**Background**

We make low-priced toys on our own lines and want a first camera drone for beginners: a small four-rotor aircraft that sends a live picture to a phone. Our 2.4 GHz handset exists already. The camera unit is bought complete: an 8.5 mm square module, 5 mm deep, on a ribbon to a 20 × 28 mm transmitter board.

We have a toolroom, die casting, stamping, wire forming, cold heading, turning, several kinds of plastic and rubber moulding, printing, board assembly and packing. Regular suppliers cover small motors, cells, radio modules, connectors and fasteners.

**Goals**

- Fly for about 8 minutes (0.13 h) on one charge, drawing about 13 W from a 3.7 V supply.
- Give full thrust of at least 1.4 times the flying weight, so that a beginner can recover from a sink.
- Look straight ahead, with no fixed structure in the picture.
- Show nose from tail in a dim room.
- Let the user take the cell out for charging without tools, and change a broken propeller with a small screwdriver at most.
- Stop all four rotors from a control on the aircraft as well as from the handset.

**Constraints**

- 100,000 a year. This is a cheap product, and cost weighs heavily in every choice.
- At most 370 mm square over the turning propellers and 70 mm high, to fit our packaging and to let a novice fly through a doorway.
- Flying mass at most 160 g.
- It must survive a flat drop from 1 m onto a hard floor, with the cell staying in.
- Dry use indoors and outdoors in still air, IP20.
- The electrical toy standard EN IEC 62115 applies. A blocked rotor must not overheat anything.

## Design

**1. Loads from the brief**

My mass estimate is 137 g, in rounded shares: frames 35, motors 23, legs, covers and carriers 17, canopy group 16, cell 16, rotors 14, boards 9, bushes and screws 8. The specification keeps 125 g as the aim, but I size for 137 g. That is 1.34 N, so each rotor lifts 0.34 N in hover and needs 0.47 N for the 1.4 reserve.

For the drop I assume a stop over 5 mm: 1.34 N × 1 m / 0.005 m = 268 N, or 67 N a foot. The 16.3 g cell then pushes with 32 N.

**2. Four discs in the square**

With 6 mm between discs, an X layout allows 182 mm propellers inside 370 mm. A plus layout allows only 150 mm and puts a pod in front of the lens. I choose the X. Shafts stand 168 mm apart with 162 mm propellers, which keeps the arms shorter than the limit would allow.

**3. Slow propellers need a gear**

Small propellers straight on the motors would save the gears. But for the same lift, ideal air power rises as diameter falls: 65 mm needs 162/65 = 2.5 times as much, which the flight time cannot afford.

The large propeller takes an estimated 3.1 mN·m at 4,000 rpm in hover. An 8.5 × 20 mm coreless motor, 46,000 rpm at 3.7 V, gives 0.77 mN·m per ampere. Driven directly it would need 4 A, and it is good for 2 A. With 9 and 56 teeth (6.2 to 1) I expect 0.9 A in hover. At full throttle, 1.3 A gives 1.3 × 0.77 × 6.2 = 6.2 mN·m before losses, against about 5 needed.

**4. A motor beside the shaft**

The motor stands upright on the outboard side. Inboard it would break through the leg, whose inner side is only about 10 mm from the shaft. Module 0.25 gives 8.125 mm between centres, so the can reaches 12.4 mm from the shaft. The pod cover's outer face at the can's foot is at 13.8 mm. Module 0.3 with the same teeth would put the can at 14.0 mm, through the cover.

One nylon carrier holds the motor and both bronze bushes, so a single moulding sets the centre distance. The wheel is acetal on a brass pinion.

**5. The way of the lift**

Lift goes from the propeller through its screw, the wheel's post and a 1.97 mm headed pin to the underside of the lower bush. The head replaces a clip or collar. The wheel is pressed on against a 0.3 mm feeler, which sets the end float. A hexagon on the post carries the torque, so the screw only holds the propeller down.

**6. Two shells make hull and arms**

Separate arms would need four joints where bending is greatest. Instead, an upper shell with all four arms closes on a lower shell at z = 31 mm, making box arms 12 mm high with 1 mm walls. Eight screws join them, and each boss stands in a cup that locates it. Full lift bends an arm by only 0.55 N × 119 mm = 65 N·mm about the centre; the drop governs, with up to 67 N × 119 mm = 8,000 N·mm. Whether two shells held by two screws an arm can bear that has still to be worked out.

**7. Feet and covers share a screw**

Each leg is the lower half of a pod. A tongue under the arm takes one screw, and a second goes up through the foot into the carrier. That foot screw also clamps a strap of the pod cover, whose top hangs on a peg. The cover needs no screw of its own.

**8. A cell that stays in**

A cell under the canopy would have to come out between the propellers, so the bay is in the belly. The 600 mAh cell (25 × 43 × 8 mm) sits with its middle 13 mm behind the rotor centre, to balance the camera. Foam presses it on a hinged door.

The latch takes 18 N of the 32 N. Cell load bends the 2 mm door plate by about 336 N·mm, or 17 MPa over its 28.8 mm width. A 1 mm plate would see 70 MPa, above the roughly 40 MPa at which ABS yields.

**9. Nose and canopy**

The camera presses into a bezel trapped between canopy and lower frame, so neither needs a fastener. Four canopy screws come up through tubes from the belly and leave the glossy top clear. The transmitter board sits on foam tape under the canopy.

**10. Wiring, stopping and lights**

Motor and lamp pairs run inside the arms to keyed plugs on one flight board. Clips hold the motor leads while the frames close. Only the cell's pigtail moves in use; a rib grips its wires.

The oval button on the canopy holds the controller in reset, and pull-downs then switch all motors off. A motor blocked at high throttle is held to 2 A, and all four stop after 0.2 s. A motor whose own transistor is shorted would run on through both, and through a stop from the handset, so one more transistor in the motors' common supply opens at all three, and only a new start from the handset closes it. At full throttle it drops 5.2 A × 0.008 Ω = 0.04 V, which costs about 2% of the thrust.

White lamps in front and red behind shine through lenses under the arms. From ahead or behind, the arm's edge lies about 6 mm in front of the lens. A lens only 0.6 mm below the arm would vanish behind that edge from 6° above level; these stand out 3 mm, which shows their blunted ends up to about 24°, and are matt there to throw light sideways. A rib beside each lens, 0.5 mm deeper, hides white from behind and red from ahead, to about 20° on either side.

**Making**

- ABS shells, button, bezel, chin and door: injection moulded. Walls are mostly 1 mm, with 0.8° draft on bosses and ribs. Hull parts draw straight up and down.
- Legs, pod covers and nylon carriers: moulded with one slide each; 400,000 of each a year pay for it.
- Wheels in acetal, propellers in PP, lenses in acrylic: moulded. Gates on wheel and propeller lie sunk, away from running faces. The lens's mould is spark-eroded where the lens is matt.
- Rotor shafts: headed from stainless wire and knurled. Button spring: coiled.
- Flight board and four lamp boards: FR4, etched and placed.
- Bought: motors, pinions, bushes, cell, camera unit, connectors, switch, foam and 37 thread-forming screws, all 1.7 mm.

**Assembly and service**

1. Press pinions on motors. Drop each shaft into its carrier, press in both bushes and the motor, then press on the wheel.
2. Screw the four drives into the upper frame and clip in their leads.
3. Fit lenses, lamp boards, flight board, foam, and bezel with camera into the lower frame.
4. Close the frames. Plug in motors and camera link through the deck's windows.
5. Add transmitter board, spring, button and canopy.
6. Fit legs, covers and foot screws, then propellers.
7. Plug in and insert the cell, lay in the door and close its hinge with the chin.

To lift the canopy, drive the front screws with the door shut and the rear ones with the cell out. A motor comes down with its carrier once propeller, cover and leg are off, but to replace it the canopy and the frames must be opened too, since its leads are clipped inside the arm.

**Check against the brief**

- Width 370 mm: met, 330 mm. Height 70 mm: met, 60 mm.
- Mass 160 g: met by estimate at 137 g without guards, which is 12 g over my own aim.
- Thrust 1.4: estimated 4 × 0.55 × 0.98 / 1.34 = 1.6 at 3.7 V, the 0.98 for the common transistor, and about 1.5 on a low cell, both without guards; to be tested.
- 8 minutes and 13 W: 3.6 A in play is 13.3 W, and 80% of 0.6 Ah lasts 0.13 h; to be tested. With guards the power is over and this cell too small.
- View: met for fixed structure in a picture up to 120° wide, since the front pods lie about 61° off the lens axis, as long as there are no guards. The front ones will reach about as low into the picture as the blades, so the phone must then show only the part below them; whether that is enough has to be tried. Turning blades can cross the upper corners of a wide picture, about 9° above the lens axis.
- Nose from tail: met from below only. At eye level it is to be tested in a dim room: whether lenses 3 mm below the arms throw enough light sideways, and whether the ribs keep white from the rear and red from the front, where it would mislead.
- Cell without tools, propeller with one screw: met.
- Stop on the aircraft: met, also with one transistor shorted, since each motor has its own and the common one in series. If both are shorted, the motor stops only when the cell is unplugged, since a master switch was left out. The button also lies only about 10 mm from the nearest blade circle, so the handset is the first choice.
- Blades safe near a child: missed, for want of guards.
- 1 m drop: to be tested, above all arm roots and latch.
- Blocked rotor: missed at low throttle. Below 2 / 5.3 = 38% a blocked motor draws under 2 A and is not stopped. Nearly 2² × 0.55 Ω = 2.2 W, against 0.7 W and about 35 K in hover, would warm it by some 110 K. The controller must also cut out when the current is too high for the throttle.
- IP20, EN IEC 62115 and motor temperature: to be tested.
- Cost: not costed; to be worked out before tools are ordered.

Other trade-offs: the blades have no guards. They can cut a child, so before release each rotor needs a light one round its blade tips, also toward the button, within the 6 mm between discs and the (370 − 330) / 2 = 20 mm outside them, and removable, since it reaches over the canopy. At a guessed 2 g each, still to be tried for stiffness, the aircraft weighs 145 g and lifts only about 1.5 × 137 / 145 = 1.4 times that on a low cell, with nothing to spare; it draws 13.3 × (145 / 137)^1.5 = 14.5 W, over the 13 W, and for 8 minutes needs a cell of 0.6 × 14.5 / 13.3 = 0.65 Ah that fits the bay. Both propeller hands fit every post, and only moulded pips mark them; if beginners mix them up in a trial, the posts must differ. Lift pushes the lower bush against its press fit, not against a shoulder: an estimated 20 N against 0.55 N, but what is left once the warm nylon has crept needs a test. How the guards are fixed and kept stiff has to be worked out, and the buyer has to accept the cropped picture and the power over 13 W. The model does not yet have the guards or the larger cell.

design.py (build123d, millimetres) builds the pieces and their assembly, and ends with product, the parts list, where each made piece names the folder of its shop programs. Its other words: bodies: what moves as one, the first standing still; joins: how the copies of a body hold; joints: a tree, each at 0 in the pose drawn; after: joints that move first; holds_by: the pair that keeps a setting, or hand, or load; lifted: off the floor for this move; stops: copies that meet at the end of a range; couples: gears, screws, belts and cables; followers: pushed along until they touch; springs: their two ends; cables: drawn only; order: each copy with the way it comes from, and how far; show: about six seconds of the product at work; comes_out: pulls right out; limbs: a latch, tab or flap that bends as part of its piece; yearly: how many are made in a year; spec: the ratings, loads, sizes and flows of such a product; drives: what moves each axis; tools: tool points with their payload; balances: it walks, flies, swims or balances. Part 1 of 3:

FILE: design.py
"""Toy camera quadcopter: four geared coreless drives on a moulded X frame. The nose points to -y."""

import math
from bisect import bisect
from collections import namedtuple
from functools import cache
from itertools import accumulate

from build123d import *


# ---------------------------------------------------------------- sizes

ROTOR_HALF = 84  # half the distance between neighbouring shafts
ARM_ANGLE = 42.5  # from the x axis
SEAM = 31  # height of the joint between the upper and the lower mouldings
WALL, CHIN_WALL = 1, 1.1
GAP = 0.15  # between mouldings that meet edge to edge
DRAFT = 0.8  # of bosses, ribs and cored holes
LEAD_IN = 0.3
LAND = 2.5  # a seat is straight for this length at its floor, and has draft from there

# Thread-forming screws and their bosses
SCREW_D, SCREW_HEAD_D, SCREW_HEAD_H = 1.7, 3.2, 1.4
SHELL_SCREW, SHORT_SCREW = 6, 5
PILOT_D, CLEAR_D, BOSS_D, WELL_D = 1.3, 2, 3.8, 3.7
CUP_D, CUP_DEPTH, WELL_FLOOR = 4, 0.8, 1.2  # each boss stands in a cup, which locates it

# Arm and pod, about the shaft, with x outward along the arm. Half outlines run from the root round to the tip.
ARM_TOP, ARM_BOTTOM, POD_TOP = 38.5, 26.5, 41
ARM_ROOT, ARM_END = -108, -24  # the lower frame ends where the leg's tongue begins
ARM_AT_TOP = [(ARM_ROOT, 7.2), (-26, 5.5), (-18, 5.5), (-12, 6.5), (-6.5, 9.6), (0, 11.6), (8.1, 8.1), (11.3, 0)]
ARM_AT_SEAM = [(ARM_ROOT, 8.4), (-26, 6.9), (-18, 7.2), (-12, 8.9), (-6, 11.7), (0, 13.1), (11, 11.6), (15, 0)]
ARM_AT_BOTTOM = [(ARM_ROOT, 7.2), (-26, 5.4), (-18, 5.6), (-12, 7.1), (-6, 10.2), (0, 11.7), (9, 9.8), (13.5, 0)]
RAMP_FOOT, RAMP_SLOPE, RAMP_R = -18, 0.45, 4  # where the arm's top climbs to the pod
ARM_EDGE_R = 0.6
EAR_FACET = [(11.4, 8.9, SEAM), (8.2, 12.5, SEAM), (8.4, 8.7, 39.3)]
DISC_D, DISC_TOP = 20.6, 42.2
COLLAR_D, COLLAR_TOP = 9, 45
COLLAR_HOLE = 5.4  # clears the gear's post
RECESS_HALF, RECESS_TIP, RECESS_WIDE, STEP_LENGTH = 4.4, -24.5, -45, 8
RECESS_END = {"front": -69, "rear": -56}
RECESS_DEPTH, STEP_DEPTH = 3.5, 1
LEG_SCREW_X, ARM_SCREW_X = -19, (-30, -74)
BOSS_ROOTS = {"front": (38, 36.6, 37.2), "rear": (38, 36.6, 38)}  # where these three bosses meet the arm's roof
ARM_VENT_X, ARM_VENT = (-37, -40, -63, -66), (1.4, 5)
CLIP_LENGTH, CLIP_T, CLIP_Z = 2.4, 0.9, 33.1  # a rib on each side of a boss wedges a motor lead against it
PIP_D, PIP_H, PIP_PITCH, ARM_PIP_X, BLADE_PIP_ROW = 1.2, 0.3, 2.2, -58, 2

# Leg and pod cover
FOOT_PAD = 4
LEG_LEVELS = {0: [(-5.8, 0), (-5.4, 2.2), (-4.4, 3.5), (-2.8, 4.2), (1, 4.1), (4, 3.7), (6, 2.4), (6.4, 0)],
              16: [(-8.5, 0), (-7.9, 3.3), (-5.9, 5.6), (-3.8, 7.9), (1.6, 8.1), (8.6, 6.4), (12.9, 3.8), (13.6, 0)],
              28: [(-10.6, 0), (-9.9, 4.4), (-7.3, 7.8), (-4.6, 10.9), (2, 11.8), (12, 8.6), (18, 4.8), (19, 0)]}  # the flanks sweep out into the pod
WINDOW = [(4.4, 9.2), (40, 6.4), (40, 40.3), (8.4, 39.3), (11.3, 31.2), (11, 30.9), (7.8, 30.9), (1.4, 26.5)]  # the room of a pod cover, from the side
NOTCH = [(9.1, SEAM - 1), (8.7, 39.5)]  # the same in the upper frame, from the front
EAR_INSIDE = 8.8
COVER_LEVELS = {7: [(0, 5.7), (7, 5), (10, 2.7), (10.7, 0)], 32.3: [(0, 12), (11.4, 8.8), (19, 5.8), (19.7, 0)], 40.5: [(0, 10.6), (8, 8.4), (9.4, 4.4), (10.2, 0)]}
CREASE_R = 2.5  # between the cover's front and its facets
PEG_D, PEG_L, PEG_X, PEG_Z, SOCKET_W = 1.6, 2.4, 15.8, 31.5, 3.4  # the peg that locates the cover's top
STRAP_Z, STRAP_T, STRAP_HALF = 9.4, 1.2, 2.6  # the foot screw clamps the cover's strap between leg and carrier
LEG_TAB = ((0.6, 2.8), (10.4, 14), 1.6)
POD_VENTS = [(-14.9, 1.5, 8.4), (-12.3, 1.7, 9), (-4.1, 1.2, 3.2), (4.3, 1.6, 4.2)]  # x, width and length of the slots under the arm and in the sole

# Canopy
CANOPY_ROWS = [(-60, 13.8, 41.5, 5.5), (-50, 15.8, 47, 5.2), (-40, 17.3, 51.2, 4.6), (-30, 18.1, 54.4, 4), (-20, 18.4, 56.6, 3.7), (-10, 18.2, 57.7, 3.6),
               (0, 17.8, 57.9, 3.7), (10, 17.6, 57.2, 4), (20, 18.2, 55.8, 4.4), (30, 19.4, 53.7, 4.7), (40, 19.6, 51.2, 5), (50, 18.6, 48.4, 5)]  # y, half width, top, fullness
NOSE = -55.2
TAIL = 48
BROW_R, FACET_R = 2, 0.8
# Facets are planes through three points
NOSE_FACETS = [[(0, NOSE, SEAM), (5, NOSE, SEAM), (0, NOSE + 0.3, 44)], [(8.8, NOSE, SEAM), (15.4, -50, SEAM), (8.6, NOSE + 0.3, 44)], [(0, NOSE + 0.2, 44.4), (5, NOSE + 0.2, 44.4), (0, -52, 46.6)]]
TAIL_FACET = [(0, TAIL, SEAM), (5, TAIL, SEAM), (0, TAIL - 2, 48)]
SCOOP_FACET = [(17.7, 16.5, 34), (25.2, 19.2, 34), (24.7, 23, 47.3)]
SHOULDER_FACETS = [SCOOP_FACET, TAIL_FACET, [(25.6, 19, SEAM), (21.2, TAIL, SEAM), (24.7, 23, 47.3)], [(24.7, 23, 47.3), (17.8, 21, 49.3), (20.5, 46, 47)], [(0, 21, 50.5), (5, 21, 50.5), (0, 46, 47.6)]]
LEDGE_FACETS = [[(18.8, -21, SEAM), (25.2, 19, SEAM), (24.8, 19, 34)], [(18, 0, 35.8), (18, 20, 35.8), (25, 20, 33.8)], [(0, -14, SEAM), (5, -14, SEAM), (0, -13, 36)], [(0, 20.5, SEAM), (5, 20.5, SEAM), (0, 20.3, 36)]]
FRONT_ARCH = [(-39.4, SEAM - 1), (-35, 42), (-25, 43.6), (-15, 42), (-8, 37.5), (-0.5, SEAM - 1)]
REAR_ARCH = [(19, SEAM - 1), (23.1, 43.5), (31, 44.8), (38, 43.5), (42, SEAM - 1)]
ARCH_R = 5
VENT = [(18.2, 0.8), (21, 1.2), (23.2, 15.4), (18.2, 14.4)]
VENT_SLOT = [(17.6, 1.6), (19.7, 1.6), (21.7, 14.4), (17.6, 14)]
SPINE, SPINE_DEPTH = [(7.3, 23), (8.3, 42)], 0.5  # a shallow recess in the canopy's back
OVAL_Y, OVAL_LENGTH, OVAL_WIDTH, OVAL_EDGE_R = -30, 24.6, 9.6, 0.4
OVAL_STEP = 2.5  # depth of the button's skirt and of the canopy's collar round it; an end of the button sinks 1.5 at most
CANOPY_SCREWS = [(9.6, -36.4), (-9.6, -36.4), (11, 32), (-11, 32)]

# Middle of the upper frame
DECK, DECK_POCKET = 45, 0.5
TUBE_TOP = DECK - DECK_POCKET - WALL  # four tubes lead the canopy's screws up from the belly
HULL_FACETS = [[(16.2, 0, SEAM), (16.2, 9, SEAM), (14.9, 0, DECK)], [(16.4, -30, SEAM), (15.4, -42, SEAM), (14.8, -30, DECK)], [(0, -43, SEAM), (5, -43, SEAM), (0, -41, DECK)], [(0, 30, SEAM), (5, 30, SEAM), (0, 29, DECK)]]
ROOT_FACETS = [[(20.6, -30, SEAM), (20.6, 0, SEAM), (20.2, -30, 39)], [(20.2, -30, 38.2), (20.2, 0, 38.2), (16.5, -30, 43.3)], [(20.6, -35.4, SEAM), (16.6, -39, SEAM), (20.2, -33.6, 38.6)]]  # fairing of a front arm
FAIRING_R = 3
SADDLE_AT, SADDLE_TURN, SADDLE_CENTRE, SADDLE_R, SADDLE_TOP, SADDLE_HALF = (25.4, 19), 8.6, (7.2, 47.3), 9, 43.2, 5.9  # a rear arm's top sweeps up into the canopy's arch
DECK_WINDOWS = [(13.2, -23.2, -10.6), (13.2, 10.6, 27), (7, 22, 42)]  # half width, from y, to y; the plugs are reached through them
GUIDE_D, GUIDE_Z, FENCE_X, FENCE_T, FENCE_HALF = 5.6, (43.2, 49), 10.3, 1.2, 6  # the button's guide, and two fences beside the Wi-Fi board

# Lower frame, chin and battery bay
FLOOR = 25.4
HULL_AT_SEAM = [(8.8, NOSE), (15.4, -50), (17.2, -39.4), (20.8, -35.6), (21.1, -6), (25.5, 19), (21.2, TAIL)]
HULL_AT_FLOOR = [(8.6, NOSE + 0.2), (13.8, -51), (16, -39.2), (18.6, -35), (19.6, -6), (22, 19), (19.4, TAIL - 2)]
BELLY = 20
CHIN_LIP, CHIN_KNEE, CHIN_END = 21.6, -40, -19.6
CHIN_AT_TOP = [(12.7, NOSE), (15.4, CHIN_KNEE), (15.8, CHIN_END + 4)]
CHIN_AT_BOTTOM = [(12.4, NOSE + 0.2), (13.8, CHIN_KNEE), (14.4, CHIN_END + 4)]
CHIN_RECESS_HALF, CHIN_RECESS_Z, CHIN_RECESS_DEPTH = 9.5, 22.8, 1.5  # the mouth under the bezel
CHIN_SCREWS = [(3.4, -36.4), (-3.4, -36.4)]
BAY_HALF, BAY_FRONT, BAY_REAR, BAY_ROOF = 13.4, -17.8, 40.1, 31.2
BAY_MOUTH = BELLY + WALL
STOP_X, STOP_PLAY = 9.4, 0.3  # sloped ribs lead the cell's rear end past the latch
SCALLOP, SCALLOP_LEAN = (-6.5, 13.5), 2.5  # from y to y, where fingers take the cell by its sides
TAIL_SLOT_HALF, TAIL_SLOT, GRIP_Y, REST_Y = 3.7, (-33.3, -15.5), -13, 12.4  # the pigtail's way out, its strain relief, and a rib under the board
HINGE_Y, HINGE_PIN_D, HINGE_PLAY, KNUCKLE_D, KNUCKLE_HALF, PIN_L = -23.5, 2.6, 0.12, 3.6, 6.8, 3
DOOR_T, DOOR_SWING = 2, 180  # the door carries the cell in a hard landing
DOOR_Z = BAY_MOUTH - DOOR_T
HINGE_Z = (DOOR_Z + BELLY) / 2  # so that the open door lies flat on the chin
LATCH_HALF, LATCH_T, LATCH_ROOT, LATCH_LEG, LATCH_TOP = 8, 1.1, 35.4, 38.3, 29.9
CATCH_Z, CATCH_PLAY, BARB, LATCH_TURN = 22, 0.2, 0.6, 8

# Camera and bezel
LENS_Z = 34.4
BEZEL_FRONT, BEZEL_BACK = -55.9, -49
BEZEL_OUTLINE, BEZEL_RADII = [(11.8, 26.7), (12.6, 33), (10, 40), (6.4, 43.4)], [2.5, 12, 12, 5]
DISH = [(7.3, 0), (6.9, 0.3), (6.2, 0.3), (4.4, 1.9), (4.1, 1.9), (3.9, 1.2), (3, 1.2), (2.7, 1.8), (2.1, 2.1)]  # radius, depth
BEZEL_TAB_HALF, BEZEL_TAB_TOP = 5, 44.9
CAMERA_SIDE, CAMERA_FRONT, CAMERA_DEPTH, CAMERA_LENS_D, CAMERA_PRESS = 8.5, -52.8, 5, 3.9, 0.05  # 8.5 mm square camera module

# Propeller: radius, leading edge (ahead, height), trailing edge (ahead, height), thickness
PROP_R = 81
BLADE_ROWS = [(2.6, 2, 56, -2, 53.2, 1.8), (6, 3.6, 56.3, -2.9, 52.3, 1.7), (10, 5, 56.4, -5.1, 51.2, 1.5), (14, 5.9, 56.5, -9.8, 50.1, 1.3), (18, 6.4, 56.5, -12.3, 49.9, 1.25),
              (24, 6.7, 56.5, -12.2, 50.4, 1.2), (34, 6.5, 56.4, -10.9, 51.4, 1.1), (46, 5.7, 56, -9.2, 52.4, 1), (58, 4.5, 55.6, -7.7, 53.2, 0.95), (68, 3.2, 55.1, -6.6, 53.6, 0.9),
              (74, 2.1, 54.8, -6, 53.8, 0.85), (78, 0.9, 54.5, -5.5, 53.8, 0.8), (80, -0.4, 54.3, -4.8, 53.8, 0.8), (PROP_R, -2, 54.1, -3.8, 53.9, 0.75)]
BLADE_EDGE, BLADE_CAMBER = 0.3, 0.04  # thickness of the trailing edge, and camber as a share of the chord
HUB_D, HUB_FOOT_D, HUB_BOTTOM, HUB_WAIST, HUB_TOP = 8, 7.3, 45.8, 54, 60
HUB_WELL_D = 4.6
HUB_FLOOR, HUB_PLAY, HEX_PLAY, HUB_RELIEF = 1.2, 0.2, 0.15, 0.2  # the relief in the floor clears the gear's gates
GATE_D, GATE_SUNK, HUB_RECESS_D, GATE_NOTCH, GEAR_GATE_R = 0.5, 0.4, 6.2, 0.9, 1.15  # pin gates lie sunk, away from running faces
BLADE_ANGLES = {"front left": 45, "rear left": 129, "rear right": 49, "front right": 133}
HANDS = {"front left": -1, "rear left": 1, "rear right": -1, "front right": 1}  # 1 turns anticlockwise from above

# Drive
MODULE, PINION_TEETH, GEAR_TEETH, SHIFT, BACKLASH, PRESSURE_ANGLE = 0.25, 9, 56, 0.35, 0.1, 20
DEDENDUM = 1.35  # modules
RATIO = GEAR_TEETH / PINION_TEETH
CENTRES = MODULE * (PINION_TEETH + GEAR_TEETH) / 2
MOTOR_D, MOTOR_L, MOTOR_SHAFT_D, MOTOR_SHAFT_OUT, MOTOR_FACE = 8.5, 20, 1, 5, 35.6  # 8520 coreless motor
PINION_Z, PINION_W, PINION_BORE = 36.7, 3, 0.99  # brass
GEAR_Z, GEAR_W, GEAR_RIM_D = 37.2, 2, 11.2
POST_D, POST_TAPER, POST_TOP, HEX_AF, HEX_L = 4.4, 0.01, 56.2, 3.6, 3  # the gear's hub goes on as the propeller's post; its diameter is that at the propeller's foot
BUSH_BORE, UPPER_BUSH_D, LOWER_BUSH_D, BUSH_L = 2, 5, 4, 3  # sintered bushes 2 x 5 x 3 and 2 x 4 x 3
LOW_BUSH, HIGH_BUSH = 21, 33.5
END_FLOAT = 0.3  # the gear is pressed on against a feeler of this thickness
SHAFT_D, SHAFT_HEAD_D, SHAFT_HEAD_H, SHAFT_TOP = 1.97, 2.9, 0.9, 48
KNURL_D, KNURL_L = 1.7, 5  # the knurled end is thinner than the journal, so that the bushes pass over it
GEAR_PRESS = 0.02  # on the journal and on the knurl's mean diameter: about 1% of strain in the hub
CRUSH, RIB_R = 0.1, 0.5  # how far a crush rib stands into the motor or bush that it grips, and the rib's radius
CARRIER_Z, CARRIER_T, SLEEVE_L, STEM_FLOOR = 32.5, 1.5, 10, 16.5
SLEEVE_SLOT, SLEEVE_SLOT_ANGLES = 2.2, (60, 120, 240, 300)  # air reaches the can between the ribs
CARRIER_OUTLINE = [(-10.2, 6.3), (-5.5, 6.3), (3, 10), (7.2, 10), (8.6, 4)]
CARRIER_SCREWS, CARRIER_PINS, CARRIER_PIN_D = [(5.3, 8), (5.3, -8)], [(-8.3, 4.4), (-8.3, -4.4)], 1.6

# Electrics
BOARD_HALF, BOARD_FRONT, BOARD_REAR, BOARD_Z, BOARD_T = 13.5, -33, 28.6, 36.2, 1
BOARD_SCREWS = [(10.2, -29.6), (-10.2, -29.6), (0, 25.8)]
# A keyed connector: its poles, their pitch and hole, the socket's size and the place of its mouth, and how far the plug stands out
Connector = namedtuple("Connector", "poles pitch hole size mouth proud")
MOTOR_CONNECTOR = Connector(2, 2, 0.75, (5.9, 4.5, 6), Location((0, -0.55, 6)), 2)  # JST PH, upright
LAMP_CONNECTOR = Connector(2, 1.25, 0.5, (4.25, 3.4, 5.5), Location((0, -4.45, 1.7), (90, 0, 0)), 1)  # PicoBlade, lying
LINK_CONNECTOR = Connector(4, 1.25, 0.5, (6.75, 3.2, 4.2), Location((0, 0.45, 4.2)), 1)  # PicoBlade, upright
MOTOR_SOCKET_AT, LAMP_SOCKET_AT, LINK_SOCKET_AT = {"front": (5.9, -17.5), "rear": (5.9, 19.3)}, {"front": (9, -24), "rear": (9, 25.8)}, (0.45, 19)
PIN_TAIL, PLUG_PRESS = 2.6, 0.015
AERIAL_PAD, TAIL_PADS = (-2.9, 14.4), [(2.2, -9), (-2.2, -9)]
LEAD_HOLE_D, TAIL_HOLE_D = 0.7, 1.1
SWITCH_Y, SWITCH_W, SWITCH_BODY_H, SWITCH_H, SWITCH_BUTTON_D, SWITCH_TRAVEL = -28, 6, 3.5, 5, 3.5, 0.25  # 6 x 6 x 5 tactile switch
STEM, STEM_PLAY, STEM_GAP = (3.2, 1.7), (0.5, 0.3), 0.4  # the stem is flat, to clock the button; the gap keeps the switch open whatever the mouldings' tolerances
SPRING_D, SPRING_WIRE, SPRING_COILS, SPRING_FREE, SPRING_FITTED = 7, 0.5, 3, 10, 6.8  # 2.1 N fitted; with the switch, 5 N to click
BT_SIZE, BT_PITCH, BT_PLUG_L = (6.4, 4, 8), 2, 2  # BT2.0: the socket on the pigtail, and what shows of the plug on the cell
CELL_W, CELL_L, CELL_T, CELL_FRONT, CELL_LIFT = 25, 43, 8, -8.2, 12  # 802540 pouch cell with its protection board, and the lift at which it is clear of the bay; the pigtail lets it out 20
PAD_FRONT, PAD_SIZE = 12, (12, 16, 3)  # the cell squeezes the foam by 27%; one of 7.5 or 8.5 by 10 or 43%
SIDE_PAD_Y, SIDE_PAD_SIZE = 20, (1.5, 10, 10)  # squeezed by a third, the two hold the cell with 1 N while the door is open
WIFI_SIZE, WIFI_Y, TAPE_SIZE = (20, 28, 0.8), 0, (14, 20, 1)
LAMP_X, LAMP_BOARD, LAMP_Z, LAMP_HOLE_D, LAMP_PINS_X, LAMP_PADS = -51, (19, 6.4, 0.8), 29.8, 1.5, (-7.4, 7.4), [(-4.6, 1.6), (-4.6, -1.6)]
LENS_SIZE, LENS_RIM, SLIP = (6, 3.2), 0.9, 0.1
LENS_PROUD, SCREEN_HALF, SCREEN_Y, SCREEN_DROP = 3, 4, 2.8, 0.5  # how far a lens stands out below its arm, and the rib that hides it from the wrong end
MOTOR_WIRE, LAMP_WIRE, CELL_WIRE = 1, 0.6, 1.7  # over the insulation: 26 AWG, 32 AWG, and 22 AWG in silicone
BEND = 3  # a wire's least radius, in diameters

CORNERS = {"front left": (1, -1), "rear left": (1, 1), "rear right": (-1, 1), "front right": (-1, -1)}
POD_ANGLES = {name: sy * (90 - sx * (90 - ARM_ANGLE)) for name, (sx, sy) in CORNERS.items()}
PODS = {name: Location((sx * ROTOR_HALF, sy * ROTOR_HALF, 0), (0, 0, POD_ANGLES[name])) for name, (sx, sy) in CORNERS.items()}
ROTORS = {name: Location(pod.position, (0, 0, BLADE_ANGLES[name])) for name, pod in PODS.items()}
LENS_PLACE = Location((0, BEZEL_FRONT, LENS_Z), (-90, 0, 0))  # z runs back along the camera's axis
BOSS_FOOT = SEAM - CUP_DEPTH
BOARD_TOP = BOARD_Z + BOARD_T
SHAFT_SEAT, GEAR_FOOT = LOW_BUSH - END_FLOAT / 2, HIGH_BUSH + BUSH_L + END_FLOAT / 2  # the two faces between which the bushes lie
TAPER = math.tan(math.radians(DRAFT))


# ---------------------------------------------------------------- outlines and plain solids


def mirrored(half):
    """A whole outline from its half at +x."""
    return [*half, *((-x, y) for x, y in reversed(half))]


def both_flanks(half):
    """A whole outline from its half at +y."""
    return [*((x, -y) for x, y in half), *(p for p in reversed(half) if p[1])]


def shrunk(points, by, smooth=False):
    """An anticlockwise outline moved inward."""
    corners = [Vector(*p) for p in points]
    out = []
    for before, here, after in zip(corners[-1:] + corners, corners, corners[1:] + corners[:1]):
        first, second = (Vector(0, 0, 1).cross(v).normalized() for v in (here - before, after - here))
        way = (first + second).normalized() if smooth else (first + second) / (1 + first.dot(second))
        out.append(tuple(here + way * by)[:2])
    return out


def rounded(points, radius, plane=Plane.XY):
    """A closed outline with every corner rounded, as far as its sides allow."""
    corners = [Vector(*p) for p in points]
    radii = radius if isinstance(radius, list) else [radius] * len(corners)
    arcs = []
    for before, here, after, r in zip(corners[-1:] + corners, corners, corners[1:] + corners[:1], radii):
        back, on = (before - here).normalized(), (after - here).normalized()
        reach = min(r / math.tan(math.radians(back.get_angle(on) / 2)), 0.47 * (before - here).length, 0.47 * (after - here).length)
        arcs.append((here + back * reach, -back, here + on * reach))
    edges = []
    for arc, following in zip(arcs, arcs[1:] + arcs[:1]):
        edges += [Edge.make_tangent_arc(*arc), Edge.make_line(arc[2], following[0])]
    return plane * Wire(edges)


def level(z):
    return Plane.XY.offset(z)


def ruled(*outlines):
    return Solid.make_loft(list(outlines), ruled=True)


def prism(outline, way):
    return Solid.extrude(Face(outline), way)


def across(points, half):
    """A side outline (x, z), drawn out both ways along y."""
    return prism(Wire.make_polygon([(x, -half, z) for x, z in points]), (0, 2 * half, 0))


def athwart(points, start, end):
    """A side outline (y, z), drawn out along x."""
    return prism(Wire.make_polygon([(start, y, z) for y, z in points]), (end - start, 0, 0))


def slab(x, y, z):
    """A block between two values of each coordinate."""
    return Solid.make_box(abs(x[1] - x[0]), abs(y[1] - y[0]), abs(z[1] - z[0]), Plane((min(x), min(y), min(z))))


def drafted(x, y, tip, root, taper=TAPER):
    """A rib or pocket of the sizes x and y at the height tip, which widens toward the height root."""
    ring = lambda z, more: Wire.make_polygon([(min(x) - more, min(y) - more, z), (max(x) + more, min(y) - more, z), (max(x) + more, max(y) + more, z), (min(x) - more, max(y) + more, z)])
    return ruled(ring(tip, 0), ring(root, taper * abs(root - tip)))


def turned(profile, at=(0, 0)):
    """A profile (radius, z) revolved about an upright axis."""
    return Pos(*at) * Solid.revolve(Face(Wire.make_polygon([(r, 0, z) for r, z in profile])), 360, Axis.Z)


def post(at, d, tip, root, taper=TAPER):
    """A boss or core pin of diameter d at the height tip, which widens toward the height root."""
    return turned([(0, tip), (d / 2, tip), (d / 2 + taper * abs(root - tip), root), (0, root)], at)


def bore(at, d, mouth, floor):
    """A moulded hole of diameter d at its floor, with draft and a lead-in toward its mouth."""
    way, drawn = math.copysign(1, floor - mouth), abs(floor - mouth) - LAND - LEAD_IN
    wide = d / 2 + TAPER * max(drawn, 0)
    land = [(d / 2, floor - way * LAND)] if drawn > 0.1 else []
    return turned([(0, mouth), (wide + LEAD_IN, mouth), (wide if land else d / 2, mouth + way * LEAD_IN), *land, (d / 2, floor), (0, floor)], at)


def seat(at, d, mouth, floor):
    """A drafted hole that clears a bush or motor of diameter d."""
    return post(at, d + 0.1, floor, mouth, 0.012)


def crush_ribs(at, d, mouth, floor):
    """Six straight ribs in a drafted seat, which hold the part along its length; their pointed ends lead it in."""
    way, reach = math.copysign(1, floor - mouth), d / 2 - CRUSH + RIB_R
    rib = turned([(0, mouth + 0.1 * way), (0.1, mouth + 0.1 * way), (RIB_R, mouth + way), (RIB_R, floor + 0.2 * way), (0, floor + 0.2 * way)], (reach, 0))
    return [Location(at, 30 + 60 * k) * rib for k in range(6)]


def pilot(at, mouth, floor):
    """The cored hole for a thread-forming screw; it has its size halfway along the thread."""
    r = lambda depth: PILOT_D / 2 + TAPER * (LAND - depth)
    return turned([(0, mouth), (r(0) + LEAD_IN, mouth), (r(LEAD_IN), mouth + math.copysign(LEAD_IN, floor - mouth)), (r(abs(floor - mouth)), floor), (0, floor)], at)


def well_boss(at, outside, top):
    return post(at, CUP_D + 1.8, top, outside + WALL / 2)


def well(at, outside, top):
    """A sunk seat for a screw's head, and above it the cup for the boss that the screw goes into."""
    seat, cup = top - CUP_DEPTH - WELL_FLOOR, top - CUP_DEPTH
    return turned([(0, outside - 1), (WELL_D / 2 + TAPER * (seat - outside + 1), outside - 1), (WELL_D / 2, seat), (CLEAR_D / 2, seat), (CLEAR_D / 2, cup),
                   (CUP_D / 2 - 0.05, cup), (CUP_D / 2 + 0.1, top), (0, top)], at)


def trimmed(solid, facets, inset=0.0, inside=(0, 0, 33), about=Plane.YZ):
    """The solid cut back to planes through three points each, and to their mirror images."""
    flip = lambda v: v - about.z_dir * 2 * v.dot(about.z_dir)
    for points in facets:
        a, b, c = map(Vector, points)
        normal = (b - a).cross(c - a).normalized()
        normal *= math.copysign(1, normal.dot(a - Vector(inside)))
        for at, way in [(a, normal), (flip(a), flip(normal))][:1 + (abs(normal.dot(about.z_dir)) > 1e-6)]:
            solid = solid.split(Plane(at - way * inset, z_dir=way), keep=Keep.BOTTOM)
    return solid


def above(z):
    return slab((-40, 40), (-70, 70), (z, 70))


def at_pods(*features):
    """The features of one arm, repeated on all four."""
    return [pod * feature for pod in PODS.values() for feature in features]


# ---------------------------------------------------------------- the skin; inset gives the same shape further in


def arm_outline(half, z, inset):
    """Straight flanks that flow into the round of the pod."""
    root = [Vector(ARM_ROOT, side * (half[0][1] - inset), z) for side in (-1, 1)]
    curve = [Vector(x, y, z) for x, y in shrunk(both_flanks(half), inset, smooth=True)[1:-1]]
    ways = [(curve[0] - root[0]).normalized() * 8, (root[1] - curve[-1]).normalized() * 8]
    pod = Edge.make_spline(curve, ways, parameters=list(range(len(curve))), scale=False)
    return Wire([Edge.make_line(root[0], curve[0]), pod, Edge.make_line(curve[-1], root[1]), Edge.make_line(root[1], root[0])])


def recess(end, grow):
    """The long pocket in an arm: its floor runs out toward the pod, and a shallow step lies at its root."""
    def pocket(half, depth):
        return ruled(*(rounded(shrunk(both_flanks(half), lean - grow), 1.6 + grow - lean, level(z)) for z, lean in ((ARM_TOP - depth - grow, 0.2 * depth), (ARM_TOP + 1, -0.2))))

    deep = pocket([(end, RECESS_HALF), (RECESS_WIDE, RECESS_HALF), (RECESS_TIP, 1.9)], RECESS_DEPTH)
    deep -= across([(RECESS_WIDE - 6, ARM_TOP - RECESS_DEPTH - 0.6 - grow), (RECESS_TIP + 3, SEAM - 1), (RECESS_TIP + 3, ARM_TOP - 0.3 - grow)], 10)
    return deep + pocket([(end - STEP_LENGTH, 1.8), (end - 2.5, RECESS_HALF - 0.4), (end + 4, RECESS_HALF - 1.4)], STEP_DEPTH)


@cache
def upper_arm(end, inset=0.0):
    """A front or rear arm with its pod, above the seam."""
    body = ruled(arm_outline(ARM_AT_SEAM, SEAM, inset), arm_outline(ARM_AT_TOP, POD_TOP + 0.2, inset))
    foot, top, pod = RAMP_FOOT + 0.22 * inset, ARM_TOP - inset, POD_TOP - inset
    sky = [(ARM_ROOT - 9, top), (foot, top), (foot + (pod - top) / RAMP_SLOPE, pod), (30, pod), (30, 50), (ARM_ROOT - 9, 50)]
    body -= prism(rounded(sky, RAMP_R, Plane.XZ.offset(20)), (0, 40, 0))
    if not inset:
        body = body.fillet(ARM_EDGE_R, [e for e in body.edges() if e.bounding_box().min.Z > top - 0.1 and e.bounding_box().size.X > 0.2])
    body = trimmed(body, [EAR_FACET], inset, about=Plane.XZ) - recess(RECESS_END[end], inset)
    disc, disc_top = DISC_D / 2 - inset, DISC_TOP - inset
    return body + turned([(0, pod - 0.5), (disc, pod - 0.5), (disc, disc_top - 0.5), (disc - 0.5, disc_top), (0, disc_top)])


@cache
def lower_arm(inset=0.0):
    """An arm with the flare of its pod, below the seam."""
    body = ruled(arm_outline(ARM_AT_BOTTOM, ARM_BOTTOM, 1.05 * inset), arm_outline(ARM_AT_SEAM, SEAM, 1.05 * inset))
    return body.split(level(ARM_BOTTOM + inset), keep=Keep.TOP) if inset else body


def leg_outline(half, z, inset):
    points = shrunk(both_flanks(half)[:-1] + [half[1]], inset, smooth=True)
    return Wire([Edge.make_spline([Vector(x, y, z) for x, y in points], periodic=True, parameters=list(range(len(points) + 1)))])


@cache
def leg_body(inset=0.0):
    """The tapering leg with the underside of the pod and the tongue under the arm."""
    shank = Solid.make_loft([leg_outline(half, z, 1.05 * inset) for z, half in LEG_LEVELS.items()])
    flare = lower_arm(inset).split(Plane.YZ.offset(ARM_END - inset), keep=Keep.TOP)
    return shank.split(level(1.3 * inset), keep=Keep.TOP) + flare if inset else shank + flare


def window(grow=0.0):
    return across(shrunk(WINDOW, -grow), 30)


def notch():
    return athwart(mirrored(NOTCH), 4, 30)


@cache
def cover_body(inset=0.0):
    """Flat wings, a facet to each side and a bowed front, creased where the pod is widest."""
    outlines, other = [], lambda p: Vector(p.X, -p.Y, p.Z)
    for (z, half), drop, front in zip(COVER_LEVELS.items(), (0, 0.25, 0), (1.08, 1.2, 1.55)):
        wing, flank, corner, nose = (Vector(x - inset * front * a, y - inset * 1.05 * b, z - inset * drop) for (x, y), a, b in zip(half, (0, 0.3, 0.85, 1), (1, 1.05, 0.6, 0)))
        run = [corner, flank, wing, other(wing), other(flank), other(corner)]
        outline = Face(Wire([*(Edge.make_line(a, b) for a, b in zip(run, run[1:])), Edge.make_three_point_arc(other(corner), nose, corner)]))
        outlines.append(outline.fillet_2d(CREASE_R - inset, outline.vertices().sort_by(Axis.X)[-2:]).outer_wire())
    return ruled(*outlines)


def arch_section(y, half, top, fullness):
    """One section of the canopy: a full arch that leans in from the seam."""
    high, lean = top - SEAM, 0.03 * (top - SEAM)
    turns = [k * math.pi / 400 for k in range(401)]
    rise = [abs(math.sin(t)) ** (2 / fullness) if 0 < k < 400 else 0 for k, t in enumerate(turns)]
    fine = [Vector((half - lean * r) * math.copysign(abs(math.cos(t)) ** (2 / fullness), math.cos(t)), y, SEAM + high * r) for t, r in zip(turns, rise)]
    run = [0, *accumulate((b - a).length for a, b in zip(fine, fine[1:]))]
    spots = [(bisect(run, s := run[-1] * k / 16) - 1, s) for k in range(1, 16)]
    points = [fine[0], *(fine[i] + (fine[i + 1] - fine[i]) * ((s - run[i]) / (run[i + 1] - run[i])) for i, s in spots), fine[-1]]
    ways = [Vector(-lean, 0, way * high).normalized() * (run[-1] / 16) for way in (1, -1)]
    return Wire([Edge.make_spline(points, ways, parameters=list(range(17)), scale=False), Edge.make_line(fine[-1], fine[0])])


@cache
def crown(inset=0.0):
    """The canopy's smooth middle, before nose and tail are cut."""
    sections = []
    for k, (y, half, top, fullness) in enumerate(CANOPY_ROWS):
        before, after = CANOPY_ROWS[max(k - 1, 0)], CANOPY_ROWS[min(k + 1, len(CANOPY_ROWS) - 1)]
        slope = (after[2] - before[2]) / (after[0] - before[0])
        sections.append(arch_section(y, half - inset, top - inset * math.hypot(1, slope), fullness + 0.12 * inset))
    return Solid.make_loft(sections)


def softened(solid, radius):
    """The solid with all edges rounded but those on the seam."""
    return solid.fillet(radius, [e for e in solid.edges() if e.bounding_box().max.Z > SEAM + 0.1])


def shoulders(inset=0.0):
    body = trimmed(above(SEAM), SHOULDER_FACETS, inset, inside=(0, 30, 33))
    return body if inset else softened(body, FACET_R)


def ledges(inset=0.0):
    body = trimmed(above(SEAM), LEDGE_FACETS[:2], inset)
    body = trimmed(body, LEDGE_FACETS[2:])
    return body if inset else softened(body, FACET_R)


@cache
def canopy_body(inset=0.0):
    middle = trimmed(trimmed(crown(inset), NOSE_FACETS, inset), [TAIL_FACET], inset + 0.3)
    if not inset:
        middle = middle.fillet(BROW_R, [e for e in middle.edges() if e.bounding_box().max.Z > SEAM + 0.1 and e.center().Y < -40])
    middle -= prism(rounded(shrunk(mirrored(SPINE), -inset), 3 + inset, level(DECK)), (0, 0, 20)) - crown(SPINE_DEPTH + inset)
    return middle.fuse(shoulders(inset), ledges(inset))


def arch(outline, inset=0.0, start=12, end=32):
    """The cut-out over an arm's root, drawn along x."""
    points = shrunk([(outline[-1][0], 20), *reversed(outline), (outline[0][0], 20)], inset)
    return prism(rounded(points, ARCH_R - inset, Plane.YZ.offset(start)), (end - start, 0, 0))


def arches():
    return [arch(outline, 0, side * 12, side * 32) for outline in (FRONT_ARCH, REAR_ARCH) for side in (1, -1)]


def fairings(inset=0.0):
    """The rounded swellings at the roots of the front arms."""
    body = trimmed(above(SEAM), ROOT_FACETS, inset)
    body = body.fillet(FAIRING_R - inset, [e for e in body.edges() if SEAM + 0.1 < e.center().Z < 60 and abs(e.center().X) > 2 and e.center().Y < 60])
    return body & arch(FRONT_ARCH, GAP + inset, -32, 32)


def saddles(inset=0.0):
    """The hollow blends between the rear arms and the hull."""
    (along, high), place = SADDLE_CENTRE, Location(SADDLE_AT, SADDLE_TURN)
    sweep = slab((-6, along), (-5, 30), (ARM_TOP - 3, SADDLE_TOP - inset)) - Solid.make_cylinder(SADDLE_R + inset, 40, Plane((along, -8, high), z_dir=(0, 1, 0)))
    flanks = PODS["rear left"] * drafted((ARM_ROOT, RECESS_END["rear"]), (inset - SADDLE_HALF, SADDLE_HALF - inset), DECK, SEAM, 0.09)
    saddle = place * sweep & flanks & arch(REAR_ARCH, GAP + inset, 12, 40)
    return [saddle, saddle.mirror(Plane.YZ)]


@cache
def upper_body(inset=0.0):
    """The whole upper frame: four arms on a hull that lies under the canopy."""
    under = WALL + GAP + inset
    hull = trimmed(above(SEAM), HULL_FACETS, inset).fuse(shoulders(under), ledges(under), fairings(inset)).split(level(DECK - inset), keep=Keep.BOTTOM)
    arms = []
    for name, pod in PODS.items():
        arm = pod * upper_arm(name.split()[0], inset) - slab((-12, 12), (-60, 60), (0, 60))
        arms.append(trimmed(arm, [SCOOP_FACET], under + 0.2, inside=(0, 30, 33)) if "rear" in name else arm)
    return hull.fuse(*arms, *saddles(inset))


def bay(grow=0.0, bottom=BELLY):
    """The battery's room; grown, the hump that it makes in the lower frame."""
    return drafted((-BAY_HALF - grow, BAY_HALF + grow), (BAY_FRONT - grow, BAY_REAR + grow), BAY_ROOF + grow, bottom)


def tube_foot(at):
    """Underside of the lower frame at a point: the roof of the bay, or the floor ahead of it."""
    return BAY_ROOF if at[1] > BAY_FRONT else FLOOR


def along_hinge(r, start, end):
    return Solid.make_cylinder(r, abs(end - start), Plane((min(start, end), HINGE_Y, HINGE_Z), z_dir=(1, 0, 0)))


def cradle(side, grow=0.0):
    """The trough in the chin that takes a pin of the door; grown, the wall round it."""
    r, x = HINGE_PIN_D / 2 + HINGE_PLAY + grow, (side * KNUCKLE_HALF, side * (KNUCKLE_HALF + PIN_L + 0.3 + grow))
    return along_hinge(r, *x) + slab(x, (HINGE_Y - r, HINGE_Y + r), (HINGE_Z, HINGE_Z + HINGE_PIN_D + 0.4))


def latch_slot():
    return drafted((-LATCH_HALF - 0.3, LATCH_HALF + 0.3), (BAY_REAR - 0.4, BAY_REAR + 1.4), CATCH_Z, BAY_ROOF + WALL + 0.2, 0.05)


@cache
def lower_body(inset=0.0):
    """The whole lower frame, without the battery bay."""
    hull = ruled(*(rounded(shrunk(mirrored(half), 1.05 * inset), 2.5 - inset, level(z)) for half, z in ((HULL_AT_FLOOR, FLOOR), (HULL_AT_SEAM, SEAM))))
    hull = hull.split(level(FLOOR + inset), keep=Keep.TOP) if inset else hull
    arm = lower_arm(inset).split(Plane.YZ.offset(ARM_END - GAP + inset), keep=Keep.BOTTOM)
    return hull.fuse(*(pod * arm - slab((-15.5, 15.5), (-60, 60), (0, 60)) for pod in PODS.values()))


def chin_recess(grow=0.0):
    return drafted((-CHIN_RECESS_HALF - grow, CHIN_RECESS_HALF + grow), (NOSE - 2, NOSE + CHIN_RECESS_DEPTH + grow), CHIN_RECESS_Z - grow, FLOOR + 1)


def chin_body(inset=0.0):
    """A shallow tray under the nose, open at the rear."""
    body = ruled(*(rounded(shrunk(mirrored(half), 1.15 * inset), 2.5 - inset, level(z)) for half, z in ((CHIN_AT_BOTTOM, BELLY), (CHIN_AT_TOP, FLOOR))))
    body = trimmed(body, [[(0, NOSE, CHIN_LIP), (5, NOSE, CHIN_LIP), (0, CHIN_KNEE, BELLY)]], inset) - chin_recess(inset)
    return body.split(level(BELLY + inset), keep=Keep.TOP) if inset else body.split(Plane.XZ.offset(-CHIN_END), keep=Keep.TOP)


def bezel_body(inset=0.0, front=BEZEL_FRONT, back=BEZEL_BACK):
    def outline(y):
        by = inset - 0.025 * (y - BEZEL_FRONT)
        return rounded(shrunk(mirrored(BEZEL_OUTLINE), by), [r - by for r in BEZEL_RADII + BEZEL_RADII[::-1]], Plane.XZ.offset(-y))

    return ruled(outline(front), outline(back))


def slot_outline(length, width, z, at=(0, 0), turn=0):
    reach, r = (length - width) / 2, width / 2
    ends = [Edge.make_three_point_arc((s * reach, -s * r), (s * (reach + r), 0), (s * reach, s * r)) for s in (1, -1)]
    return Location((*at, z), (0, 0, turn)) * Wire([ends[0], Edge.make_line((reach, r), (-reach, r)), ends[1], Edge.make_line((-reach, -r), (reach, -r))])


def slot(length, width, z, high, at=(0, 0), turn=0, taper=0.0):
    """A round-ended upright prism; with taper it widens away from z."""
    first, more = slot_outline(length, width, z, at, turn), 2 * taper * abs(high)
    return ruled(first, slot_outline(length + more, width + more, z + high, at, turn)) if taper else prism(first, (0, 0, high))


def oval(grow=0.0, taper=0.01):
    """The button's outline, which has its size at z = 54 and widens downward."""
    return slot(OVAL_LENGTH + 2 * grow - 12 * taper, OVAL_WIDTH + 2 * grow - 12 * taper, 60, -16, (0, OVAL_Y), 90, taper)


def scallop(side, grow=0.0):
    """The finger notch in one wall of the bay."""
    front, rear = SCALLOP[0] - grow, SCALLOP[1] + grow
    outline = [(front, BAY_MOUTH - 0.5), (rear, BAY_MOUTH - 0.5), (rear - SCALLOP_LEAN, FLOOR + grow), (front + SCALLOP_LEAN, FLOOR + grow)]
    return athwart(outline, side * (BAY_HALF - 0.5), side * (BAY_HALF + 2 * WALL))


def tail_slot():
    return drafted((-TAIL_SLOT_HALF, TAIL_SLOT_HALF), TAIL_SLOT, BAY_ROOF + WALL + 0.2, BELLY)


def pips(hand):
    """Where the pips of a hand lie, along their row."""
    return (0,) if hand < 0 else (-PIP_PITCH / 2, PIP_PITCH / 2)


def post_radius(z):
    return POST_D / 2 - POST_TAPER * (z - HUB_BOTTOM)


def blade_line(row, hand):
    """Leading edge, middle and trailing edge of a blade's camber line."""
    r, lead, lead_z, trail, trail_z, _ = row
    front, back = Vector(r, hand * lead, lead_z), Vector(r, hand * trail, trail_z)
    return front, (front + back) / 2 + Vector(0, 0, BLADE_CAMBER * (front - back).length), back


def bow(*points):
    return Edge.make_spline(points, parameters=[0, 1, 2])


def aerofoil(row, hand, u):
    """A point of a blade's section: u is 0 at the round nose, and 1 or -1 above or below the trailing edge. It is thickest ahead of the middle."""
    front, middle, back = blade_line(row, hand)
    s, upright = u * u, (front - back).length / abs(front.Y - back.Y)
    half = math.copysign(math.sqrt(1 - (1 - s) ** 4), u) * (row[5] - (row[5] - BLADE_EDGE) * s**4) / 2
    return front + (back - front) * s + (middle - (front + back) / 2) * 4 * s * (1 - s) + Vector(0, 0, half * upright)


@cache
def blade(hand):
    steps = [k / 10 for k in range(-10, 11)]
    sections = []
    for row in BLADE_ROWS:
        points = [aerofoil(row, hand, u) for u in steps]
        sections.append(Wire([Edge.make_spline(points, parameters=steps), Edge.make_line(points[-1], points[0])]))
    return Solid.make_loft(sections)


def toothed(teeth, shift, thinning, z):
    """The outline of an involute spur gear, with a tooth on -x if their number is odd and a gap on +x."""
    angle, pitch = math.radians(PRESSURE_ANGLE), MODULE * teeth / 2
    base, tip, root = pitch * math.cos(angle), pitch + MODULE * (1 + shift), pitch - MODULE * (DEDENDUM - shift)
    involute = lambda r: math.tan(a := math.acos(min(base / r, 1))) - a
    half = lambda r: (MODULE * (math.pi / 2 + 2 * shift * math.tan(angle)) - thinning) / (2 * pitch) + involute(pitch) - involute(r)
    point = lambda k, side, r: Vector(r * math.cos(t := (k + 0.5) * 2 * math.pi / teeth + side * half(r)), r * math.sin(t), z)
    start = max(base, root)
    edges = []
    for k in range(teeth):
        for side in (-1, 1):
            edges.append(Edge.make_three_point_arc(*(point(k, side, r) for r in (start, (start + tip) / 2, tip))))
            edges += [Edge.make_line(point(k, side, root), point(k, side, base))] if base > root else []
        edges += [Edge.make_line(point(k, -1, tip), point(k, 1, tip)), Edge.make_line(point(k, 1, root), point(k + 1, -1, root))]
    return Face(Wire(edges))


# ---------------------------------------------------------------- moulded pieces


def make_upper_frame():
    """Hull, four arms and the pod tops in one shell."""
    collar = COLLAR_D / 2
    with BuildPart() as frame:
        add(upper_body())
        add(upper_body(WALL), mode=Mode.SUBTRACT)
        add(at_pods(notch()), mode=Mode.SUBTRACT)
        # hollow collars, through which the gears' posts pass
        add(at_pods(turned([(0, DISC_TOP - 0.5), (collar + 1, DISC_TOP - 0.5), (collar + 0.08, DISC_TOP + 0.4), (collar, COLLAR_TOP - 0.4), (collar - 0.4, COLLAR_TOP), (0, COLLAR_TOP)])))
        add(at_pods(post((0, 0), COLLAR_D - 2 * WALL, COLLAR_TOP - WALL, DISC_TOP - 2) + bore((0, 0), COLLAR_HOLE, COLLAR_TOP - WALL, COLLAR_TOP + 1)), mode=Mode.SUBTRACT)
        # bosses for the legs and the lower frame
        bosses = [(pod, (x, 0), root) for name, pod in PODS.items() for x, root in zip((LEG_SCREW_X, *ARM_SCREW_X), BOSS_ROOTS[name.split()[0]])]
        add([pod * post(at, BOSS_D, BOSS_FOOT, root) for pod, at, root in bosses])
        add([pod * pilot(at, BOSS_FOOT, root - 0.6) for pod, at, root in bosses], mode=Mode.SUBTRACT)
        # clips that keep the motor leads in the arms while the frames are closed
        inner = BOSS_D / 2 + MOTOR_WIRE + 0.1
        clips = [drafted((x - CLIP_LENGTH / 2, x + CLIP_LENGTH / 2), (side * inner, side * (inner + CLIP_T)), SEAM + 0.6, ARM_TOP + 1, 0.01) for x in ARM_SCREW_X for side in (1, -1)]
        add(upper_body(WALL / 2) & Compound(at_pods(*clips)))
        # bosses and pins for the carriers
        seat_z, roof, pod = CARRIER_Z + CARRIER_T, DISC_TOP, upper_arm("front", WALL / 2)
        add(at_pods(*((post((x, y), BOSS_D - 0.2, seat_z, roof) + drafted((x - 1.3, x + 1.3), (y, 1.7 * y), seat_z, roof)) & pod for x, y in CARRIER_SCREWS)))
        add(at_pods(*(pilot(at, seat_z, POD_TOP - WALL) for at in CARRIER_SCREWS)), mode=Mode.SUBTRACT)
        pin = CARRIER_PIN_D / 2
        add(at_pods(*(turned([(0, CARRIER_Z - 0.4), (pin - LEAD_IN, CARRIER_Z - 0.4), (pin, CARRIER_Z - 0.1), (pin, seat_z), (pin + 0.5, seat_z), (pin + 0.65, roof), (0, roof)], at) & pod for at in CARRIER_PINS)))
        # ribs that keep the lamp boards on their pins
        add(at_pods(drafted((LAMP_X, LAMP_X + 4), (-0.45, 0.45), LAMP_Z + LAMP_BOARD[2] + SLIP, ARM_TOP - RECESS_DEPTH - WALL / 2)))
        # seats for the canopy's bosses
        add([post(at, CUP_D + 1.8, TUBE_TOP, DECK - WALL / 2) for at in CANOPY_SCREWS])
        add([post(at, CUP_D, DECK - DECK_POCKET, DECK + 1, 0.2) + post(at, CLEAR_D, DECK - 3, DECK, 0) for at in CANOPY_SCREWS], mode=Mode.SUBTRACT)
        # guide for the button's stem; the spring stands round it
        guide, (low, high) = GUIDE_D / 2, GUIDE_Z
        add(turned([(0, low), (guide, low), (guide + 0.05, DECK - WALL / 2), (guide, high - LEAD_IN), (guide - LEAD_IN, high), (0, high)], (0, SWITCH_Y)))
        way = [size + play for size, play in zip(STEM, STEM_PLAY)]
        add([slot(*way, low, high - low, (0, SWITCH_Y), 90, 0.009), slot(*way, high - LEAD_IN, LEAD_IN, (0, SWITCH_Y), 90, 1)], mode=Mode.SUBTRACT)
        # fences that locate the Wi-Fi board
        add([drafted((side * FENCE_X, side * (FENCE_X + FENCE_T)), (WIFI_Y - FENCE_HALF, WIFI_Y + FENCE_HALF), high, DECK - WALL / 2) for side in (1, -1)])
        # windows over the sockets
        with BuildSketch(level(DECK - 2)):
            for half, front, rear in DECK_WINDOWS:
                with Locations((0, (front + rear) / 2)):
                    RectangleRounded(2 * half, rear - front, 2)
        extrude(amount=3, mode=Mode.SUBTRACT)
        # air slots under the canopy's vents
        vent = prism(rounded(VENT_SLOT, 0.5, level(SEAM + 1)), (0, 0, 5))
        add([vent, vent.mirror(Plane.YZ)], mode=Mode.SUBTRACT)
    return frame.part

def make_lower_frame():
    """Belly and the undersides of the arms, with the battery bay."""
    skirt = WALL + TAPER * (BAY_ROOF - BAY_MOUTH)
    with BuildPart() as frame:
        add(lower_body())
        add(lower_body(WALL), mode=Mode.SUBTRACT)
        add(bezel_body(-GAP, BEZEL_FRONT - 1).split(level(FLOOR + WALL), keep=Keep.TOP), mode=Mode.SUBTRACT)
        add(slab((-BEZEL_TAB_HALF - GAP, BEZEL_TAB_HALF + GAP), (BEZEL_BACK - WALL - 0.1, BEZEL_BACK + 0.1), (FLOOR - 1, FLOOR + 2)), mode=Mode.SUBTRACT)
        # battery bay, with two finger notches, a pocket for the latch's barb, and ribs that stop the cell at both ends
        add([bay(WALL, FLOOR + WALL / 2), drafted((-BAY_HALF - skirt, BAY_HALF + skirt), (BAY_FRONT - skirt, BAY_REAR + skirt), BAY_MOUTH, FLOOR + WALL / 2)])
        add(drafted((-LATCH_HALF - 1.5, LATCH_HALF + 1.5), (BAY_REAR + 0.5, BAY_REAR + 2.6), BAY_MOUTH, FLOOR + WALL / 2))
        add([bay(), latch_slot(), scallop(1), scallop(-1)], mode=Mode.SUBTRACT)
        add([drafted((side * (BAY_HALF - 4), side * (BAY_HALF + 0.4)), (CELL_FRONT - 1.3, CELL_FRONT - 0.4), BAY_MOUTH + 2, BAY_ROOF + WALL / 2) for side in (1, -1)])
        stop, top, rear = CELL_FRONT + CELL_L + STOP_PLAY, BAY_ROOF + WALL / 2, BAY_REAR + WALL / 2
        ramp = athwart([(stop - 0.1, top), (stop, BAY_MOUTH + CELL_T / 2 + 1), (rear - 1.6, BAY_MOUTH + 0.3), (rear, BAY_MOUTH + 0.3), (rear, top)], -BAY_HALF, BAY_HALF)
        add([ramp & drafted((side * STOP_X, side * (STOP_X + WALL)), (CELL_FRONT, rear + 1), BAY_MOUTH, top + 1, 0.01) for side in (1, -1)])
        # the pigtail's slot, and two ribs under the board; the front one grips the pigtail's wires
        add(tail_slot(), mode=Mode.SUBTRACT)
        add([drafted((-half, half), (y - WALL / 2, y + WALL / 2), BOARD_Z, top) for half, y in ((4.6, GRIP_Y), (9, REST_Y))])
        add([drafted((x - CELL_WIRE / 2 + 0.03, x + CELL_WIRE / 2 - 0.03), (GRIP_Y - 1, GRIP_Y + 1), BAY_ROOF + WALL + 1, BOARD_Z + 1) for x, _ in TAIL_PADS], mode=Mode.SUBTRACT)
        # keepers over the door's pins, and two ribs behind the camera
        add([drafted((side * (KNUCKLE_HALF + 0.4), side * (KNUCKLE_HALF + PIN_L)), (HINGE_Y - 0.75, HINGE_Y + 0.75), BAY_MOUTH, FLOOR + WALL / 2) for side in (1, -1)])
        back = CAMERA_FRONT + CAMERA_DEPTH + GAP
        add([drafted((side * 2, side * 2.9), (back, back + 3), LENS_Z, FLOOR + WALL / 2) for side in (1, -1)])
        # tubes for the canopy's screws
        add([post(at, WELL_D + 1.8, TUBE_TOP, tube_foot(at) + WALL / 2) for at in CANOPY_SCREWS])
        add([post(at, WELL_D, TUBE_TOP - WALL, tube_foot(at) - 0.5) + post(at, CLEAR_D, TUBE_TOP - 2, DECK, 0) for at in CANOPY_SCREWS], mode=Mode.SUBTRACT)
        # screw wells, air slots, lamp windows, lamp pins and pips in the arms
        add(at_pods(*(well_boss((x, 0), ARM_BOTTOM, SEAM) for x in ARM_SCREW_X)))
        add(at_pods(*(well((x, 0), ARM_BOTTOM, SEAM) for x in ARM_SCREW_X)), mode=Mode.SUBTRACT)
        add(at_pods(slot(*LENS_SIZE, ARM_BOTTOM - 1, 3, (LAMP_X, 0)), *(slot(ARM_VENT[1], ARM_VENT[0], ARM_BOTTOM - 1, 3, (x, 0), 90) for x in ARM_VENT_X)), mode=Mode.SUBTRACT)
        pin, top = LAMP_HOLE_D / 2 - SLIP, LAMP_Z + LAMP_BOARD[2] + 0.4
        add(at_pods(*(turned([(0, ARM_BOTTOM + WALL / 2), (pin + 0.6, ARM_BOTTOM + WALL / 2), (pin + 0.5, LAMP_Z), (pin, LAMP_Z), (pin, top - LEAD_IN), (pin - LEAD_IN, top), (0, top)], (LAMP_X + x, 0)) for x in LAMP_PINS_X)))
        add([pod * post((ARM_PIP_X, y), PIP_D, ARM_BOTTOM - PIP_H, ARM_BOTTOM + 0.2, 0.2) for name, pod in PODS.items() for y in pips(HANDS[name])])
        # ribs beside the lenses, which hide white from behind and red from ahead
        screen = drafted((-SCREEN_HALF, SCREEN_HALF), (SCREEN_Y, SCREEN_Y + WALL), ARM_BOTTOM - LENS_PROUD - SCREEN_DROP, ARM_BOTTOM + WALL / 2)
        add([Location((PODS[name] * Pos(LAMP_X, 0, 0)).position, (0, 0, 90 + 90 * sy)) * screen for name, (_, sy) in CORNERS.items()])
        # posts for the flight board
        add([post(at, BOSS_D, BOARD_Z, tube_foot(at) + WALL / 2) for at in BOARD_SCREWS])
        add([pilot(at, BOARD_Z, tube_foot(at) + 0.7 * WALL) for at in BOARD_SCREWS], mode=Mode.SUBTRACT)
        # bosses for the chin
        add([post(at, BOSS_D, SEAM, FLOOR - CUP_DEPTH, 0.008) for at in CHIN_SCREWS])
        add([pilot(at, FLOOR - CUP_DEPTH, SEAM - WALL) for at in CHIN_SCREWS], mode=Mode.SUBTRACT)
    return frame.part


def canopy_roof(at):
    """Height of the middle of the canopy's wall over a point."""
    return max(point.Z for point, _ in crown(WALL / 2).find_intersection_points(Axis((*at, 0), (0, 0, 1))))


def vents():
    vent = prism(rounded(VENT, 1, level(SEAM + 1)), (0, 0, 4.6)) - crown(-0.2)
    return [vent, vent.mirror(Plane.YZ)]


def make_canopy():
    """The orange top shell, with a scoop and a vent on each side."""
    with BuildPart() as canopy:
        add(canopy_body())
        add(canopy_body(WALL), mode=Mode.SUBTRACT)
        add(arches(), mode=Mode.SUBTRACT)
        # the button runs in a collar, whose mouth leads it in
        collar = (oval(GAP + WALL, 0) & crown(WALL / 2)) - crown(OVAL_STEP) - oval(GAP)
        add(collar.chamfer(LEAD_IN, None, min(collar.faces().sort_by(SortBy.AREA)[-8:], key=lambda f: f.normal_at().Z).inner_wires()[0].edges()))
        add([oval(GAP), *vents()], mode=Mode.SUBTRACT)
        # two ribs take the bezel's upper tab between their lead-ins
        for face, way, low in ((BEZEL_BACK - WALL - 0.1, -1, BEZEL_TAB_TOP - 1.2), (BEZEL_BACK + 0.1, 1, BEZEL_TAB_TOP - 2)):
            back, roof = face + way * WALL, canopy_roof((0, face - WALL * (way < 0)))
            add(athwart([(face + way * WALL / 2, low), (back, low), (back, roof), (face, roof), (face, BEZEL_TAB_TOP - 0.7)], -BEZEL_TAB_HALF, BEZEL_TAB_HALF))
        add(bezel_body(-GAP, BEZEL_FRONT - 1), mode=Mode.SUBTRACT)
        # screw bosses
        foot = DECK - DECK_POCKET
        add([post(at, BOSS_D, foot, 60) & crown(WALL / 2) for at in CANOPY_SCREWS])
        add([pilot(at, foot, canopy_roof(at) - 0.7 * WALL) for at in CANOPY_SCREWS], mode=Mode.SUBTRACT)
    return canopy.part


def make_oval_button():
    """The black oval, a hollow cap that works the power switch. Its skirt."""
    with BuildPart() as button:
        add(oval() & crown())
        fillet(max(button.faces(), key=lambda f: f.center().Z).edges(), OVAL_EDGE_R)
        add(oval(WALL, 0) & crown(OVAL_STEP + 0.02))
        add([crown(OVAL_STEP + WALL), oval(-WALL) & crown(1.2 * WALL)], mode=Mode.SUBTRACT)
        tip, root, cap = BOARD_TOP + SWITCH_H + STEM_GAP, canopy_roof((0, SWITCH_Y)) + 2, crown(0.6 * WALL)
        add([slot(*(size - 2 * LEAD_IN for size in STEM), tip, LEAD_IN, (0, SWITCH_Y), 90, 1), slot(*STEM, tip + LEAD_IN, root - tip, (0, SWITCH_Y), 90, 0.009) & cap])
        add([Location((0, SWITCH_Y), turn) * drafted((-fin, fin), (-WALL / 2, WALL / 2), DECK + SPRING_FITTED, root) & cap for turn, fin in ((0, (OVAL_WIDTH - WALL) / 2), (90, SPRING_D / 2 + 0.4))])
    return button.part
